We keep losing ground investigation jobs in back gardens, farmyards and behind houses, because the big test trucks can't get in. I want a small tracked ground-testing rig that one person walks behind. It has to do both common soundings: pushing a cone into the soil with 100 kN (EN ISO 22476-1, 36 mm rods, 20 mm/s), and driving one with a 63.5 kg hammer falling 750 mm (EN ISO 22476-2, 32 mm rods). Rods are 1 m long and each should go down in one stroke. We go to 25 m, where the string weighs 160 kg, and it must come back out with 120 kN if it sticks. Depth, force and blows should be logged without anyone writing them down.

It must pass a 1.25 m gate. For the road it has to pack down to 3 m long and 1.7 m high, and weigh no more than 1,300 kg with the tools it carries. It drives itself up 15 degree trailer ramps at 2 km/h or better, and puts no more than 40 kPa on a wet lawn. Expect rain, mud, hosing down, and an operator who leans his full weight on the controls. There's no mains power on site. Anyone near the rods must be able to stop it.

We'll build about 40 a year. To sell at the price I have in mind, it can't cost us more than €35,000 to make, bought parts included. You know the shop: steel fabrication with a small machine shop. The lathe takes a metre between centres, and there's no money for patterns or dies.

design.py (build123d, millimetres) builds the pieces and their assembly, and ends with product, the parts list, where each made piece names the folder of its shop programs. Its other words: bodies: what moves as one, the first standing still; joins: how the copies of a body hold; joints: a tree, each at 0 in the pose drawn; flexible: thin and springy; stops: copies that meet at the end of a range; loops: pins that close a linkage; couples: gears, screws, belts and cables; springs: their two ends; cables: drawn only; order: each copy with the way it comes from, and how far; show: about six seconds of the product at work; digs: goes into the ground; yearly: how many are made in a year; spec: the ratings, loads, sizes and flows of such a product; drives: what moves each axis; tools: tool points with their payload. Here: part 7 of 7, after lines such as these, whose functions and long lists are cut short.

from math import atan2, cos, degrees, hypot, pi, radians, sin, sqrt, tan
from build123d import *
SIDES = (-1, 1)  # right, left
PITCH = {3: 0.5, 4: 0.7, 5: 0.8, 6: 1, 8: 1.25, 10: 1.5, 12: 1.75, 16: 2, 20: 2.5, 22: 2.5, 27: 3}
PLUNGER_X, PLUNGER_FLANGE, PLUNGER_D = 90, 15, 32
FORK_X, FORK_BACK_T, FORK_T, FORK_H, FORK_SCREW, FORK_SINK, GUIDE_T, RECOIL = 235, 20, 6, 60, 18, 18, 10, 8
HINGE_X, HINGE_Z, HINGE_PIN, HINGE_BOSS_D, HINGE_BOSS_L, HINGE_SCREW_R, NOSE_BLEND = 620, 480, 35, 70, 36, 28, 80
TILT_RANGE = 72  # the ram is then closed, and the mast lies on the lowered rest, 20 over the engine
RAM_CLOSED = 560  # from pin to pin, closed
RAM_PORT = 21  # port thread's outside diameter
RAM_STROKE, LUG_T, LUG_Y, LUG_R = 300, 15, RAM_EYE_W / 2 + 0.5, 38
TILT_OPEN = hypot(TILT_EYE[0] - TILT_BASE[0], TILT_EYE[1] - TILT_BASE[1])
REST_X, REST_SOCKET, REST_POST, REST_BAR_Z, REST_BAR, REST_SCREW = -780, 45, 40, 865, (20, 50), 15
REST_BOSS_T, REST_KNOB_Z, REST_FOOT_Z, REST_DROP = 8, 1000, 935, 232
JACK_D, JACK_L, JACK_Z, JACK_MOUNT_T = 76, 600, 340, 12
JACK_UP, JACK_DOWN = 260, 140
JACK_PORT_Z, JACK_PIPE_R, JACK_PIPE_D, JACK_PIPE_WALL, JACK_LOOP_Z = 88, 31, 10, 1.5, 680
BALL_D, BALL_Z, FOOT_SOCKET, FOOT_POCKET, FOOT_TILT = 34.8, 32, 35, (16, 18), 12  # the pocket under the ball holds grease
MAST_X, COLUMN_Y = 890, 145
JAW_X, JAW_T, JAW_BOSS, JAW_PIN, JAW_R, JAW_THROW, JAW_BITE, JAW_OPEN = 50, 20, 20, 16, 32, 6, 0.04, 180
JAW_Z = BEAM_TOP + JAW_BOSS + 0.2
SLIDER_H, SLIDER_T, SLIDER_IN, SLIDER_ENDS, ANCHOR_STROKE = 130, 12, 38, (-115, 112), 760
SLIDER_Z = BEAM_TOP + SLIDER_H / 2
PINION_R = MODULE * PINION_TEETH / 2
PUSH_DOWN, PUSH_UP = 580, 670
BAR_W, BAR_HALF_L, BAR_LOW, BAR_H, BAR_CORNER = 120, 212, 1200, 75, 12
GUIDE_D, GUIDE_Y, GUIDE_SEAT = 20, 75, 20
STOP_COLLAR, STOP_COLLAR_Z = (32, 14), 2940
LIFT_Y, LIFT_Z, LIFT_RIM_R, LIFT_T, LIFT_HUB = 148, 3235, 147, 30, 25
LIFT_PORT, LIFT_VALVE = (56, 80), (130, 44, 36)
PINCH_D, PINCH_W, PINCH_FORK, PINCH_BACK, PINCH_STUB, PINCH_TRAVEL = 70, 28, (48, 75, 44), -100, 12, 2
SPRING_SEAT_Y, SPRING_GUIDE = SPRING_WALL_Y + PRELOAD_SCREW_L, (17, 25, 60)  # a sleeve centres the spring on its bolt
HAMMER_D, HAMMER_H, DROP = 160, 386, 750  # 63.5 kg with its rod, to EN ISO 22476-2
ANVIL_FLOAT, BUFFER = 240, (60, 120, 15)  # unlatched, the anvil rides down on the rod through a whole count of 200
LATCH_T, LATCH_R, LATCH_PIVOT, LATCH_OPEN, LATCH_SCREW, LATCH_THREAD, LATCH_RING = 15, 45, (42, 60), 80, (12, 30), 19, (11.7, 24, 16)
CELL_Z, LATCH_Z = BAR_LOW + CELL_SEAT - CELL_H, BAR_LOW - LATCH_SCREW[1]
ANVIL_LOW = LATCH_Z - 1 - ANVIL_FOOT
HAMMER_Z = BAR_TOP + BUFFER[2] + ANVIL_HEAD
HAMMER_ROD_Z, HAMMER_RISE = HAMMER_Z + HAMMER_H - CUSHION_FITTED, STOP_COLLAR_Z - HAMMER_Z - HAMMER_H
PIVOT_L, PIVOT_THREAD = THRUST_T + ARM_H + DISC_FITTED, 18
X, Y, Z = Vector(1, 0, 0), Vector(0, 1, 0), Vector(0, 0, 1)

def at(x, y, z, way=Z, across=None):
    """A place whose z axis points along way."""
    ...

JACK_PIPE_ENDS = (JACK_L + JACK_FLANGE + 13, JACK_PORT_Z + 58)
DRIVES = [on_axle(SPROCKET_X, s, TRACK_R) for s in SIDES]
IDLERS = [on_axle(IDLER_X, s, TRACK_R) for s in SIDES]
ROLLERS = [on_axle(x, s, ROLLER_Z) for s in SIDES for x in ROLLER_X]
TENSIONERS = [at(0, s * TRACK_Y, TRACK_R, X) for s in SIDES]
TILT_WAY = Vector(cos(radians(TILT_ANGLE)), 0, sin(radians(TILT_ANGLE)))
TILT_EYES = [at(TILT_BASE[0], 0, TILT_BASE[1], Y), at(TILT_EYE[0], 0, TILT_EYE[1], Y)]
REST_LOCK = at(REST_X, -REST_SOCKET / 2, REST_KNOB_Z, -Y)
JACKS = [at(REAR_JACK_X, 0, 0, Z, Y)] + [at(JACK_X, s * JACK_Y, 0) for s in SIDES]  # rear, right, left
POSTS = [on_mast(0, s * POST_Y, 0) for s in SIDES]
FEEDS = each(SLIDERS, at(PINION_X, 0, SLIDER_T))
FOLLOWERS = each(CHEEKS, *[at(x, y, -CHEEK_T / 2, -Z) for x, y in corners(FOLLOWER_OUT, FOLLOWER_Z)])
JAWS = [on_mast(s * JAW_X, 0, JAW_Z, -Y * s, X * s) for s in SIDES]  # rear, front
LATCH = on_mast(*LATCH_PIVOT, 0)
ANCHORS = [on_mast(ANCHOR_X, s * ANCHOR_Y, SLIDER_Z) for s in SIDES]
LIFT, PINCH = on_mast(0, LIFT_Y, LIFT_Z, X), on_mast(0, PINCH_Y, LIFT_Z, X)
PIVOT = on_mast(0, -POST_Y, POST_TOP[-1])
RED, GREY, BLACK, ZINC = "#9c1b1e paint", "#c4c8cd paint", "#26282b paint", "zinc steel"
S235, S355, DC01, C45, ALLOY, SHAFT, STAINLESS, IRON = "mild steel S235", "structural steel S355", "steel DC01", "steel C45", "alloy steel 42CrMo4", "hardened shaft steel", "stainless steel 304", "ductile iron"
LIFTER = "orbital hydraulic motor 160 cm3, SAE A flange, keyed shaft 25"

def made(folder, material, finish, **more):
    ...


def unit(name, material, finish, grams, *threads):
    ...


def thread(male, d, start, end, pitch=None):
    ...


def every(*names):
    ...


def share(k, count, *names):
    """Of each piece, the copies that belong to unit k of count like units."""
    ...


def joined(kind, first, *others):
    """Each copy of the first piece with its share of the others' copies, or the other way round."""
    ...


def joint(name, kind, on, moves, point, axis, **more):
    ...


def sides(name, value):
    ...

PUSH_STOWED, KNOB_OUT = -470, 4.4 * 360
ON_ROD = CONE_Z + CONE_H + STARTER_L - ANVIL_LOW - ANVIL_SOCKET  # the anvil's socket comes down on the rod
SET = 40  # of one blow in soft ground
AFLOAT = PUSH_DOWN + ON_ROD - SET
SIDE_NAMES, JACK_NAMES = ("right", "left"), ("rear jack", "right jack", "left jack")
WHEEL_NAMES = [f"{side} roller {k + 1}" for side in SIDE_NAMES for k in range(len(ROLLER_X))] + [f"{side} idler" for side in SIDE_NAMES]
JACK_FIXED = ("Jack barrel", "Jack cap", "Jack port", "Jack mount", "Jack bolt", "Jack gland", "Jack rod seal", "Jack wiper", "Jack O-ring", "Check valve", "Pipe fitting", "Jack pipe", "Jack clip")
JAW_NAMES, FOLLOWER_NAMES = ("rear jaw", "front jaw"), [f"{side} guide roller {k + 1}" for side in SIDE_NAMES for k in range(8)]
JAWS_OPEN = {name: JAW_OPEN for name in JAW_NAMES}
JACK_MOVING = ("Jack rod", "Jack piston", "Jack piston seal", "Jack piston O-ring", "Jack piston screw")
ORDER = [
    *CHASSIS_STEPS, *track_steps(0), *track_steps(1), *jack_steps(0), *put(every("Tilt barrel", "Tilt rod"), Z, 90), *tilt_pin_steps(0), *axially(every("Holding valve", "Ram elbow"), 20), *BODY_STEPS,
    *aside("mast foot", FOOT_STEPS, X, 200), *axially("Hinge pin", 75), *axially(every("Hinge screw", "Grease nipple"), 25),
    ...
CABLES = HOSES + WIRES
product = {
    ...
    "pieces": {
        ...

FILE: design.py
        "Rod disc": made("rod_disc", C45, "blackened steel"),
        "Disc screw": {"bought": "ISO4762 M12x40"},
        "Rod cushion": unit("polyurethane spring 56 x 24 x 16, 90 Shore A", "TPU", "#c8641e plastic", 38),
        "Hammer cap": made("hammer_cap", S355, ZINC),
        "Cap screw": {"bought": "ISO4762 M10x35"},
        "Guide rod": made("guide_rod", SHAFT, "chrome"),
        "Guide screw": {"bought": "ISO4762 M10x30"},
        "Stop collar": unit("shaft collar DIN 705 A 20 x 32 x 14", "steel", ZINC, 52, thread(False, 6, (GUIDE_D / 2, 0, STOP_COLLAR[1] / 2), (STOP_COLLAR[0] / 2, 0, STOP_COLLAR[1] / 2))),
        "Collar screw": {"bought": "ISO4026 M6x8"},
        "Guard": made("guard", DC01, ZINC),
        "Guard floor": made("guard_floor", DC01, ZINC),
        "Floor screw": {"bought": "ISO4762 M8x16"},
        "Guard bridge": made("guard_bridge", S355, ZINC),
        "Bridge screw": {"bought": "ISO7380 M6x10"},
        "Guard lug": made("guard_lug", S355, ZINC),
        "Guard screw": {"bought": "ISO4017 M8x16"},
        "Pipe clamp": unit("four-way pipe clamp 10 mm, with mounting foot", "PP", "black plastic", 60),
        "Column extension": made("extension", S355, GREY),
        "Tie plate": made("tie_plate", S355, GREY),
        "Tie bolt": {"bought": "ISO4017 M16x240"},
        "Rod bush": unit("sintered bronze bush 22 x 28 x 15", "bronze", "bronze", 25),
        "Plain leg": made("plain_leg", S355, GREY),
        "Wheel leg": made("wheel_leg", S355, GREY),
        "Head": made("head", S235, GREY),
        "Spring wall": made("spring_wall", S355, GREY),
        "Head strip": made("head_strip", S235, GREY),
        "End cover": made("end_cover", S235, GREY),
        "End screw": {"bought": "ISO7380 M6x8"},
        "Head front": made("head_front", S235, GREY),
        "Head screw": {"bought": "ISO7380 M8x16"},
        "Lift wheel": made("lift_wheel", ALLOY, ZINC),
        "Lift shaft": unit(LIFTER, "steel", "steel", 750, thread(False, 8, (0, 0, LIFT_T / 2 - 2), (0, 0, LIFT_T / 2 - 24))),
        "Lift washer": unit("shaft end washer 9 x 36 x 3", "steel", ZINC, 22),
        "Lift wheel bolt": {"bought": "ISO4017 M8x20"},
        "Lift motor": unit(LIFTER, "cast iron", BLACK, 5900, thread(False, RAM_PORT, *[(0, y - LIFT_PORT[0], LIFT_PORT[1]) for y in (0, 12)], 1.814)),
        "Lift motor screw": {"bought": "ISO4762 M12x30"},
        "Lift valve": unit("motor relief and check valve with hollow bolt G 1/2, set to 90 bar", "aluminium", "aluminium", 650, thread(True, RAM_PORT, (0, 0, 0), (0, 0, -11), 1.814)),
        "Pinch roller": made("pinch_roller", C45, "blackened steel"),
        "Pinch axle": made("pinch_axle", ALLOY, "blackened steel"),
        "Pinch sleeve": made("pinch_sleeve", C45, "blackened steel"),
        "Pinch bearing inner": {"bought": "BEARING 6004"},
        "Pinch bearing outer": {"bought": "BEARING 6004"},
        "Pinch fork": made("pinch_fork", S355, ZINC),
        "Pinch spring": made("pinch_spring", "spring steel", "blackened steel"),
        "Spring guide": unit("plastic spacer sleeve 17 x 25 x 60", "PA6", "white plastic", 18),
        "Spring seat": made("spring_seat", S355, ZINC),
        "Preload screw": {"bought": "ISO4017 M10x30"},
        "Pinch bolt": {"bought": "ISO4017 M16x130"},
        "Pinch lock screw": {"bought": "ISO4026 M6x12"},
        "Blow counter": unit("inductive proximity sensor M12 x 1, 4 mm, 12 V PNP", "brass", "nickel", 30, thread(True, 12, (0, 0, 0), (0, 0, -12), 1)),
        "Swing arm": made("swing_arm", S235, ZINC),
        "Arm pivot": made("pivot", S355, ZINC, threads=[thread(True, 20, (0, 0, PIVOT_L + 3), (0, 0, PIVOT_L + PIVOT_THREAD), 1.5), thread(False, 12, (0, 0, PIVOT_L + PIVOT_THREAD - 11), (0, 0, PIVOT_L + PIVOT_THREAD), 1.5)]),
        "Thrust washer": unit("bronze thrust washer 25 x 50 x 2", "bronze", "bronze", 25),
        "Arm spring": unit("disc spring 50 x 25.4 x 2, pressed from 3.4 to 2.35 high", "spring steel", "blackened steel", 23),
        "Arm washer": {"bought": "ISO7089 M20"},
        "Arm nut": {"bought": "ISO4035 M20x1.5"},
        "Carrier": made("carrier", S235, ZINC),
        "Recorder shell": made("recorder_shell", DC01, BLACK),
        "Recorder side": made("recorder_side", DC01, BLACK),
        "Case rim": made("case_rim", DC01, BLACK),
        "Carrier screw": {"bought": "ISO7380 M6x8"},
        "Board standoff": {"bought": "STANDOFF M3x10"},
        "Recorder board": made("board", "FR4", "green plastic"),
        "Board screw": {"bought": "ISO7380 M3x6"},
        "Hood": made("hood", DC01, BLACK),
        "Hood side": made("hood_side", DC01, BLACK),
        "Hood rim": made("hood_rim", DC01, BLACK),
        "Hood gasket": unit("self-adhesive closed-cell EPDM foam tape 10 x 4", "foam", "black rubber", 6),
        "Pane": made("pane", "acrylic", "clear"),
        "Toggle latch": unit("toggle latch 85, with sprung loop", "stainless steel", "stainless steel", 40),
        "Toggle screw": {"bought": "ISO7380 M4x6"},
        "Toggle catch": unit("weld-on catch for a toggle latch", "steel", BLACK, 6),
        "Recorder key": unit("panel push button 16 mm, momentary, flush, IP67, with O-ring", "stainless steel", "stainless steel", 16, thread(True, 16, (0, 0, 0), (0, 0, -15), 1)),
        "Cone socket": unit("panel socket M12 A, 4 pins, IP67, with O-ring and dust cap", "brass", "nickel", 25, thread(True, 16, (0, 0, 0), (0, 0, -15), 1)),
        "USB socket": unit("panel socket USB-C, IP67, with O-ring, dust cap and lead", "brass", "nickel", 30, thread(True, 16, (0, 0, 0), (0, 0, -15), 1)),
        "Recorder nut": unit("panel nut M16 x 1", "brass", "nickel", 5, thread(False, 16, (0, 0, 0), (0, 0, 4), 1)),
        "Display standoff": {"bought": "STANDOFF M3x10"},
        "Display": unit("graphic LCD module 128 x 64 dots, 93 x 70, 5 V, serial", "FR4", "#5b7a55 plastic", 70),
        "Display screw": {"bought": "ISO7380 M3x6"},
        "Recorder plug": unit("heavy-duty rectangular connector, 16 poles, IP65, socket with gasket and plug", "aluminium", "grey paint", 260),
        "Plug screw": {"bought": "ISO4762 M4x10"},
        "Plug nut": {"bought": "CLINCH M4"},
    },
    "bodies": {
        "chassis": every("Chassis plate"),
        **{f"{side} sprocket": share(k, 2, "Travel hub", "Sprocket", "Sprocket screw") for k, side in enumerate(SIDE_NAMES)},
        **{name: (share(k, 6, "Roller") if k < 6 else share(k - 6, 2, "Idler hub", "Idler disc")) + share(k, 8, "Wheel bearing outer", "Wheel seal") for k, name in enumerate(WHEEL_NAMES)},
        **{f"{side} idler fork": share(k, 2, "Fork back", "Fork leg", "Fork screw", "Idler spacer") + share(6 + k, 8, "Axle", "Wheel bearing inner") for k, side in enumerate(SIDE_NAMES)},
        **{name: share(k, 3, *JACK_MOVING) for k, name in enumerate(JACK_NAMES)},
        **{f"{name} foot": share(k, 3, "Jack foot", "Foot ring") for k, name in enumerate(JACK_NAMES)},
        "rest": every("Rest post", "Rest plate", "Rest pad"),
        "rest knob": every("Rest knob"),
        "tilt barrel": every("Tilt barrel", "Holding valve", "Ram elbow"),
        "tilt rod": every("Tilt rod"),
        "mast": every("Beam bottom", "Beam top", "Front web", "Rear web", "End plate", "Hinge arm", "Hinge cheek", "Tilt lug", "Jack pad", "Jack rib", "Rod sleeve", "Taper sleeve", "Rod guide", "Rod wiper", "Jaw pin", "Jaw spacer",
                      "Right post", "Left post", "Rail", "Rack rail", "Right cap", "Left cap", "Cable gland", "Cable bush", "Rack", "Rack screw", "Stop spacer", "Junction box", "Station screw", "Hinge pin", "Hinge screw", "Grease nipple", "Lever guard", "Lever guard screw",
                      "Stop screw", "Loop bracket", "Bracket bolt", "Loop block", "Loop block screw", "Front valve", "Front valve bolt", "Work lever", "Pressure gauge", "Stop station", "Depth encoder", "Sensor screw",
                      "Piston rod", "Rod screw", "Piston", "Piston seal", "Guide ring", "Piston O-ring", "Piston screw", "Arm pivot", "Thrust washer", "Arm spring", "Arm washer", "Arm nut")
                + share(1, 2, "Tilt pin", "Tilt washer", "Tilt bolt", "Stop button") + share(2, 3, "Switch nut") + share(1, 3, *JACK_FIXED) + share(2, 3, *JACK_FIXED),
        "carriage": every("Crossbar", "Barrel neck", "Barrel", "Barrel cap", "Gland", "Rod seal", "Wiper", "Gland O-ring", "Retainer", "Retainer bolt", "Port elbow", "Manifold", "Manifold screw", "Load cell", "Cell screw", "Guide rod", "Guide screw", "Stop collar", "Collar screw", "Guard", "Guard lug",
                          "Anvil buffer", "Latch screw", "Latch ring", "Guard floor", "Floor screw", "Guard bridge", "Bridge screw", "Head strip", "End cover", "End screw", "Float switch", "Pipe clamp", "Lift valve", "Spring seat", "Spring guide", "Preload screw",
                          "Guard screw", "Column extension", "Tie plate", "Tie bolt", "Rod bush", "Plain leg", "Wheel leg", "Head", "Spring wall", "Head front", "Head screw", "Lift motor", "Lift motor screw", "Pinch spring", "Blow counter"),
        "pinch fork": every("Pinch fork", "Pinch axle", "Pinch sleeve", "Pinch bearing inner", "Pinch bolt", "Pinch lock screw"),
        "anvil": every("Anvil", "Wire end"),
        "latch": every("Push latch"),
        **{name: share(k, 2, "Clamp jaw") for k, name in enumerate(JAW_NAMES)},
        "hammer": every("Hammer", "Hammer rod", "Rod disc", "Disc screw", "Rod cushion", "Hammer cap", "Cap screw"),
        "lift wheel": every("Lift wheel", "Lift shaft", "Lift washer", "Lift wheel bolt"),
        "pinch roller": every("Pinch roller", "Pinch bearing outer"),
        "probe": every("Starter rod", "Cone"),
        **{f"{side} anchor head": share(k, 2, "Slider plate", "Slider cheek", "Follower stud", "Follower nut", "Edge screw", "Edge nut", "Anchor drive", "Gearbox screw", "Feed motor", "Feed screw") for k, side in enumerate(SIDE_NAMES)},
        **{name: share(k, 16, "Follower ring") for k, name in enumerate(FOLLOWER_NAMES)},
        **{f"{side} spindle": share(k, 2, "Anchor spindle", "Drive pin") for k, side in enumerate(SIDE_NAMES)},
        **{f"{side} pinion": share(k, 2, "Pinion", "Feed shaft") for k, side in enumerate(SIDE_NAMES)},
        "recorder": every("Swing arm", "Carrier", "Recorder shell", "Recorder side", "Carrier screw", "Board standoff", "Recorder board", "Board screw", "Hood", "Hood side", "Display standoff", "Display", "Display screw", "Recorder plug", "Plug screw", "Plug nut",
                          "Case rim", "Hood rim", "Hood gasket", "Pane", "Toggle latch", "Toggle screw", "Toggle catch", "Recorder key", "Cone socket", "USB socket", "Recorder nut"),
    },
    # Welds are MAG fillets; stainless and the recorder's case are TIG welded. Screws without a lock nut or a set screw go in with threadlocker; so does the stud in each rod's foot. Knobs and the drain plug go in dry.
    "joins": [
        *[[plate, other, "weld"] for plate in every("Chassis plate") for other in every("Cross tube", "Tilt beam", "Rear plate", "Engine deck", "Tank tray", "Tank top")],
        *[[side, other, "weld"] for k, side in enumerate(every("Frame side")[::2]) for other in every("Cross tube") + share(k, 2, "Motor plate")],
        *joined("weld", "Chassis plate", "Outrigger", "Gusset", "Hinge boss"), *joined("weld", "Outrigger", "Gusset"), *joined("weld", "Tilt beam", "Base lug"), *joined("weld", "Tank tray", "Tank top", "Drain boss"), *joined("weld", "Rear plate", "Engine deck"),
        *joined("weld", "Frame side", "Frame top", "Frame end", "Bulkhead"), *[[f"Frame side-{side}", guide, "weld"] for side, guide in zip((1, 2, 3, 4), every("Idler guide"))], *joined("weld", "Idler hub", "Idler disc"),
        *joined("press", "Axle", "Wheel bearing inner"), *[[wheel, ring, "press"] for k, wheel in enumerate(every("Roller", "Idler hub")) for ring in share(k, 8, "Wheel bearing outer", "Wheel seal")],
        *[[f"Axle-{k // 2 + 1}", spacer, "glue"] for k, spacer in enumerate(every("Roller spacer", "Idler spacer"))], *joined("clamp", "Exhaust clip", "Exhaust bellows"),
        *joined("weld", "Exhaust cage", "Cage top"), *[[plate, "Cross tube-1", "weld"] for plate in every("Motor plate")],
        *joined("press", "Coupling", "Engine", "Pump"), *joined("press", "Pinion", "Feed shaft"),  # these hubs are keyed, and a set screw keeps each on its shaft
        *[[f"{side.title()} cabinet-1", nut, "press"] for k, side in enumerate(SIDE_NAMES) for nut in share(k, 2, "Cover nut", "Lip nut")], *joined("press", "Front lid", "Lid nut"),
        *[["Box deck-1" if k < 4 else "Box deck-2", nut, "press"] for k, nut in enumerate(every("Deck nut"))], *joined("press", "Recorder shell", "Plug nut"),
        *joined("weld", "Rod box", "Box deck", "End frame"), *joined("weld", "Box deck", "Wedge side", "Wedge front", "Anchor cradle"), *joined("weld", "Wedge front", "Wedge side"), ["Box deck-1", "Right cabinet-1", "weld"], ["Box deck-2", "Left cabinet-1", "weld"], ["Left cabinet-1", "Slope warning-1", "glue"],
        *[[strap, side, "weld"] for k in (0, 1) for strap in share(k, 2, "Lid strap") for side in share(k, 2, "Wedge side")],
        *[[tool, rack, "rests"] for name, k, racks in (("Sounding rod", 0, 2), ("CPT rod", 0, 3), ("Anchor extension", 1, 2)) for tool in every(name) for rack in share(k, 2, "Rod rack")[:racks]],
        *joined("rests", "Anchor", "Anchor cradle"), *joined("rests", "Anchor wedge", "Box deck"), ["Rod puller-1", "Box deck-1", "rests"], ["Push head-1", "Box deck-2", "rests"],
        *[[pin, socket, "snap"] for socket, pin in zip(every("Anchor", "Anchor extension"), every("Socket pin"))], *joined("snap", "Drive pin", "Anchor spindle"),
        *joined("weld", "Desk top", "Desk cheek"), *joined("weld", "Rest socket", "Rest bar", "Rest boss"), *joined("weld", "Rest post", "Rest plate"), *joined("glue", "Rest plate", "Rest pad"),
        *joined("weld", "Jack barrel", "Jack cap", "Jack port", "Jack mount"), *joined("clamp", "Jack clip", "Jack barrel"),
        *joined("crimp", "Jack pipe", "Pipe fitting", "Check valve"),  # a union nut presses a cutting ring into the pipe, and can be undone
        *[pair for plate in ("Beam bottom", "Beam top") for pair in joined("weld", plate, "Front web", "Rear web", "End plate", "Jack pad", "Rod sleeve", "Taper sleeve", "Rod guide", "Hinge arm", "Hinge cheek", "Tilt lug")],
        *joined("weld", "Rear web", "Hinge arm", "Hinge cheek", "Tilt lug"), *joined("weld", "Jack rib", "Front web", "Jack pad"), *joined("weld", "Beam top", "Right post", "Left post"), *joined("weld", "Right cap", "Right post", "Arm pivot"), ["Left post-1", "Left cap-1", "weld"],
        *[[f"{side.title()} post-1", rail, "weld"] for k, side in enumerate(SIDE_NAMES) for rail in share(k, 2, "Rail", "Rack rail")], *[[lug, pin, "press"] for lug in every("Tilt lug") for pin in every("Jaw pin")],
        *joined("press", "Hinge boss", "Hinge bush"), *joined("press", "Rear web", "Cable bush"), *joined("weld", "Slider plate", "Slider cheek"),
        *joined("weld", "Barrel neck", "Crossbar"), *joined("weld", "Barrel", "Barrel neck", "Barrel cap"), *joined("glue", "Crossbar", "Anvil buffer"), *joined("weld", "Guard", "Guard floor"), *joined("weld", "Head", "Head strip"),
        *joined("weld", "Tie plate", "Plain leg", "Wheel leg"), *joined("weld", "Spring wall", "Plain leg"), ["Head-1", "Plain leg-1", "weld"], ["Head-1", "Wheel leg-1", "weld"], *joined("press", "Tie plate", "Rod bush"),
        *joined("press", "Pinch axle", "Pinch fork"), *joined("press", "Pinch sleeve", "Pinch bearing inner"), *joined("press", "Pinch roller", "Pinch bearing outer"),
        *joined("weld", "Swing arm", "Carrier"), *joined("weld", "Recorder shell", "Recorder side", "Case rim"), *joined("weld", "Hood", "Hood side", "Hood rim"), *joined("weld", "Hood side", "Toggle catch", "Hood rim"), *joined("weld", "Recorder side", "Case rim"),
        *joined("glue", "Hood rim", "Hood gasket"), *joined("glue", "Hood", "Pane"), *joined("press", "Recorder shell", "Board standoff"), *joined("press", "Hood", "Display standoff"),
    ],
    "joints": [
        *[joint(f"{side} track", "hinge", "chassis", f"{side} sprocket", place.position, Y) for side, place in zip(SIDE_NAMES, DRIVES)],
        *[joint(f"{side} recoil", "slide", "chassis", f"{side} idler fork", place.position, X, range=[-RECOIL, 0]) for side, place in zip(SIDE_NAMES, IDLERS)],
        *[joint(name, "hinge", f"{name} fork" if "idler" in name else "chassis", name, place.position, Y) for name, place in zip(WHEEL_NAMES, ROLLERS + IDLERS)],
        joint("rest knob", "screw", "chassis", "rest knob", REST_LOCK.position, -Y, pitch=PITCH[8], range=[0, 13 * 360], comes_out=True),
        joint("rest", "slide", "chassis", "rest", (REST_X, 0, REST_KNOB_Z), Z, range=[-REST_DROP, 0], after={"rest knob": KNOB_OUT}, comes_out=True, holds_by=["Rest knob-1", "Rest post-1"]),  # the stud stands in one of two holes, or clamps the wall between them
        joint("tilt", "hinge", "chassis", "mast", (HINGE_X, 0, HINGE_Z), Y, range=[-TILT_RANGE, 0], after={"push": PUSH_STOWED, "rest knob": KNOB_OUT, "rest": -REST_DROP}),
        joint("tilt barrel", "hinge", "chassis", "tilt barrel", TILT_EYES[0].position, Y),
        joint("tilt rod", "slide", "tilt barrel", "tilt rod", TILT_EYES[1].position, TILT_WAY, range=[RAM_CLOSED - TILT_OPEN, RAM_CLOSED + RAM_STROKE - TILT_OPEN]),
        *[joint(name, "slide", "mast" if k else "chassis", name, JACKS[k].position + Z * JACK_Z, Z, range=[-JACK_DOWN, JACK_UP]) for k, name in enumerate(JACK_NAMES)],
        *[joint(f"{name} foot", "ball", name, f"{name} foot", JACKS[k].position + Z * BALL_Z, Z, range=[-FOOT_TILT, FOOT_TILT], holds_by="load") for k, name in enumerate(JACK_NAMES)],
        joint("push", "slide", "mast", "carriage", (MAST_X, 0, BAR_LOW), Z, range=[-PUSH_DOWN, PUSH_UP], after={**JAWS_OPEN, "probe": -100}),
        joint("hammer", "slide", "carriage", "hammer", (MAST_X, 0, HAMMER_Z), Z, range=[0, HAMMER_RISE]),
        joint("latch", "hinge", "carriage", "latch", LATCH.position + Z * LATCH_Z, Z, range=[0, 147], holds_by=["Latch ring-1", "Push latch-1"]),  # shut to push, open to drive and to pull
        joint("anvil", "slide", "carriage", "anvil", (MAST_X, 0, BAR_LOW), Z, range=[0, ANVIL_FLOAT], after={"latch": LATCH_OPEN, "hammer": ANVIL_FLOAT + 100}, lifts_off=True, holds_by="load"),
        joint("lift wheel", "hinge", "carriage", "lift wheel", LIFT.position, X),
        joint("pinch", "slide", "carriage", "pinch fork", PINCH.position, Y, range=[-PINCH_TRAVEL, 0]),
        joint("pinch roller", "hinge", "pinch fork", "pinch roller", PINCH.position, X),
        # The jaws hold the string while a rod is unscrewed; to sound, they are thrown back onto the beam. The string goes metres down
        *[joint(name, "hinge", "mast", name, JAWS[k].position, Y * SIDES[k], range=[0, JAW_OPEN], holds_by="hand") for k, name in enumerate(JAW_NAMES)],
        joint("probe", "slide", "mast", "probe", (MAST_X, 0, JAW_Z), Z, range=[-160, 0], after=JAWS_OPEN, comes_out=True, holds_by=["Clamp jaw-1", "Starter rod-1"]),
        *[joint(f"{side} anchor feed", "slide", "mast", f"{side} anchor head", POSTS[k].position + Z * SLIDER_Z, Z, range=[0, ANCHOR_STROKE]) for k, side in enumerate(SIDE_NAMES)],
        *[joint(name, "hinge", f"{SIDE_NAMES[k // 8]} anchor head", name, FOLLOWERS[k].position, X) for k, name in enumerate(FOLLOWER_NAMES)],
        *[joint(f"{side} anchor", "hinge", f"{side} anchor head", f"{side} spindle", ANCHORS[k].position, Z) for k, side in enumerate(SIDE_NAMES)],
        *[joint(f"{side} pinion", "hinge", f"{side} anchor head", f"{side} pinion", FEEDS[k].position, Y) for k, side in enumerate(SIDE_NAMES)],
        joint("recorder arm", "hinge", "mast", "recorder", PIVOT.position, Z, range=[-192, 33], holds_by=["Arm spring-1", "Swing arm-1"]),  # about 20 Nm, or 60 N at the case
    ],
    "loops": [{"between": ["tilt rod", "mast"], "at": TILT_EYES[1].position, "axis": Y}],
    "springs": [
        *[{"copy": f"Track spring-{k + 1}", "from": ["chassis", place.position + X * (PLUNGER_X + PLUNGER_FLANGE)], "to": [f"{side} idler fork", place.position + X * FORK_X]} for k, (side, place) in enumerate(zip(SIDE_NAMES, TENSIONERS))],
        {"copy": "Pinch spring-1", "from": ["carriage", (MAST_X, SPRING_SEAT_Y, LIFT_Z)], "to": ["pinch fork", (MAST_X, PINCH_BACK, LIFT_Z)]},
    ],
    "stops": [
        *[{"joint": f"{side} recoil", "at": end, "between": pair} for k, side in enumerate(SIDE_NAMES) for end, pair in ((0, share(k, 2, "Idler disc", "Track")), (-RECOIL, share(k, 2, "Fork back", "Plunger")))],
        {"joint": "rest", "at": -REST_DROP, "between": ["Rest plate-1", "Rest socket-1"]},
        {"joint": "pinch", "at": 0, "between": ["Pinch roller-1", "Hammer rod-1"]}, {"joint": "pinch", "at": -PINCH_TRAVEL, "between": ["Pinch axle-1", "Head-1"]},
        {"joint": "push", "at": -PUSH_DOWN, "between": ["Retainer-1", "Rod sleeve-1"]}, {"joint": "push", "at": PUSH_UP, "between": ["Gland-1", "Piston-1"]},
        {"joint": "hammer", "at": 0, "between": ["Hammer-1", "Anvil-1"]}, {"joint": "hammer", "at": HAMMER_RISE, "between": ["Hammer-1", "Stop collar-1"]},
        {"joint": "anvil", "at": 0, "between": ["Anvil-1", "Anvil buffer-1"]}, *[{"joint": "tilt", "at": end, "between": ["Tilt rod-1", "Tilt barrel-1"]} for end in (-TILT_RANGE, 0)],
        *[{"joint": name, "at": end, "between": [f"Clamp jaw-{k + 1}", other]} for k, name in enumerate(JAW_NAMES) for end, other in ((0, "Starter rod-1"), (JAW_OPEN, "Beam top-1"))],
        *[{"joint": name, "at": end, "between": share(k, 3, "Jack piston", piece)} for k, name in enumerate(JACK_NAMES) for end, piece in ((-JACK_DOWN, "Jack gland"), (JACK_UP, "Jack cap"))],
        *[{"joint": f"{side} anchor feed", "at": end, "between": pair} for k, side in enumerate(SIDE_NAMES) for end, pair in ((0, [f"Slider plate-{k + 1}", "Beam top-1"]), (ANCHOR_STROKE, share(k, 2, "Slider plate", "Stop screw")))],
    ],
    "couples": [
        *[{"follows": f"{side} idler", "drive": f"{side} track", "between": share(k, 2, "Idler disc", "Sprocket"), "belt": f"Track-{k + 1}"} for k, side in enumerate(SIDE_NAMES)],
        *[{"follows": f"{side} pinion", "drive": f"{side} anchor feed", "ratio": -degrees(1 / PINION_R), "between": share(k, 2, "Pinion", "Rack")} for k, side in enumerate(SIDE_NAMES)],
        {"follows": "lift wheel", "drive": "hammer", "between": ["Lift wheel-1", "Hammer rod-1"], "friction": True},
        {"follows": "pinch roller", "drive": "hammer", "between": ["Pinch roller-1", "Hammer rod-1"], "friction": True},
    ],
    #   track: 315 cm3 at 100 bar, 2.7 kN a side, 2.2 km/h; tilt: 80 bore at 170 bar on a lever of 183 or more
    #   upright, the 18.6 kNm of a full pull on a lever of 222 make 167 bar in the tilt ram; its holding valve is set 1.38 times as high, and under the ram's 250
    #   jack: 60 bore at 177 bar, 210 at most; a full pull puts 57 kN on each front one, and on soil their feet stand on timber
    #   push: two 80/45 rams, 100 kN down at 146 bar through the load cell and the latch, 120 kN up at 129 bar through the anvil's head and the rod puller
    #   hammer: 160 cm3 at 80 bar on 145 mm; the spring's 3.4 kN in the hardened groove grips with 1.5 kN, 2.4 times the weight; at 22 blows a minute the rod is free for 0.49 s, and falls in 0.43 s
    #   the groove's hollow flanks, R11 on the rod's R10, carry their 5 kN each at under 0.7 GPa
    #   anchor: 200 cm3 at 110 bar through 4:1, which puts 6.8 kN on each rail and 0.3 kN of rolling drag on the feed; feed: 50 cm3 at 70 bar on 27.5 mm
    #   stalled, both are held to their peaks by the front valve's port reliefs
    #   with the head down, an anchor's pull goes through the drive pin, spindle and gearbox into the foot; one that stops short is held by two wedges in the taper sleeve
    "drives": [
        *[{"joint": f"{side} track", "by": share(k, 2, "Travel motor", "Travel hub"), "rated": 400, "peak": 600, "speed": 240, "brake": True} for k, side in enumerate(SIDE_NAMES)],
        {"joint": "tilt", "by": ["Tilt barrel-1", "Tilt rod-1"], "rated": 14900, "peak": 19600, "speed": 5, "brake": True},
        {"joint": "push", "by": ["Piston rod-1", "Barrel-1"], "rated": 100000, "peak": 120000, "speed": 34, "brake": True},
        {"joint": "hammer", "by": ["Lift motor-1", "Lift shaft-1"], "rated": 1150, "peak": 1300, "speed": 335},
        *[{"joint": name, "by": share(k, 3, "Jack barrel", "Jack rod"), "rated": 50000, "peak": 59000, "speed": 30, "brake": True} for k, name in enumerate(JACK_NAMES)],
        *[{"joint": f"{side} anchor feed", "by": share(k, 2, "Feed motor", "Feed shaft"), "rated": 1600, "peak": 2200, "speed": 50} for k, side in enumerate(SIDE_NAMES)],
        *[{"joint": f"{side} anchor", "by": share(k, 2, "Anchor drive", "Anchor spindle"), "rated": 1000, "peak": 1200, "speed": 105} for k, side in enumerate(SIDE_NAMES)],
    ],
    "tools": [{"on": "Anvil-1", "at": (MAST_X, 0, ANVIL_LOW), "payload_kg": 160}],
    "digs": every("Cone", "Starter rod"),
    "cables": CABLES,
    "order": ORDER,
    "show": [
        {"move": {**sides("anchor feed", 400), **sides("anchor", 360), **JAWS_OPEN}, "seconds": 0.6},
        {"move": {**sides("anchor feed", 0), **sides("anchor", -360), "push": ON_ROD}, "seconds": 0.8},
        {"move": {"push": ON_ROD - SET, "probe": -SET}, "seconds": 0.4},
        {"move": {"latch": LATCH_OPEN}, "seconds": 0.2},
        {"move": {"push": -PUSH_DOWN, "anvil": AFLOAT, "hammer": AFLOAT}, "seconds": 0.3},
        {"move": {"hammer": AFLOAT + DROP}, "seconds": 0.7},
        {"move": {"hammer": AFLOAT}, "seconds": 0.35},
        {"move": {"hammer": AFLOAT - SET, "anvil": AFLOAT - SET, "probe": -2 * SET}, "seconds": 0.1},
        {"move": {"push": PUSH_STOWED, "anvil": 0, "hammer": 0, "probe": 0, "rest knob": KNOB_OUT}, "seconds": 0.5},
        {"move": {"rest": -REST_DROP, "latch": 0, **{name: 0 for name in JAW_NAMES}}, "seconds": 0.3},
        {"move": {"tilt": -TILT_RANGE, **{name: JACK_UP for name in JACK_NAMES}, "rest knob": 0}, "seconds": 1.4},
        {"move": sides("track", 360), "seconds": 1},
    ],
    "spec": {"grams": 1020000, "volts": 12, "flows": [{"of": "oil", "bar": 210, "bore": 6, "in": (JACKS[0] * at(2 * JACK_PIPE_R, 0, JACK_Z + JACK_PIPE_ENDS[1] + 5)).position, "out": JACKS[0].position + Z * (JACK_Z + JACK_L - 30)}]},
}
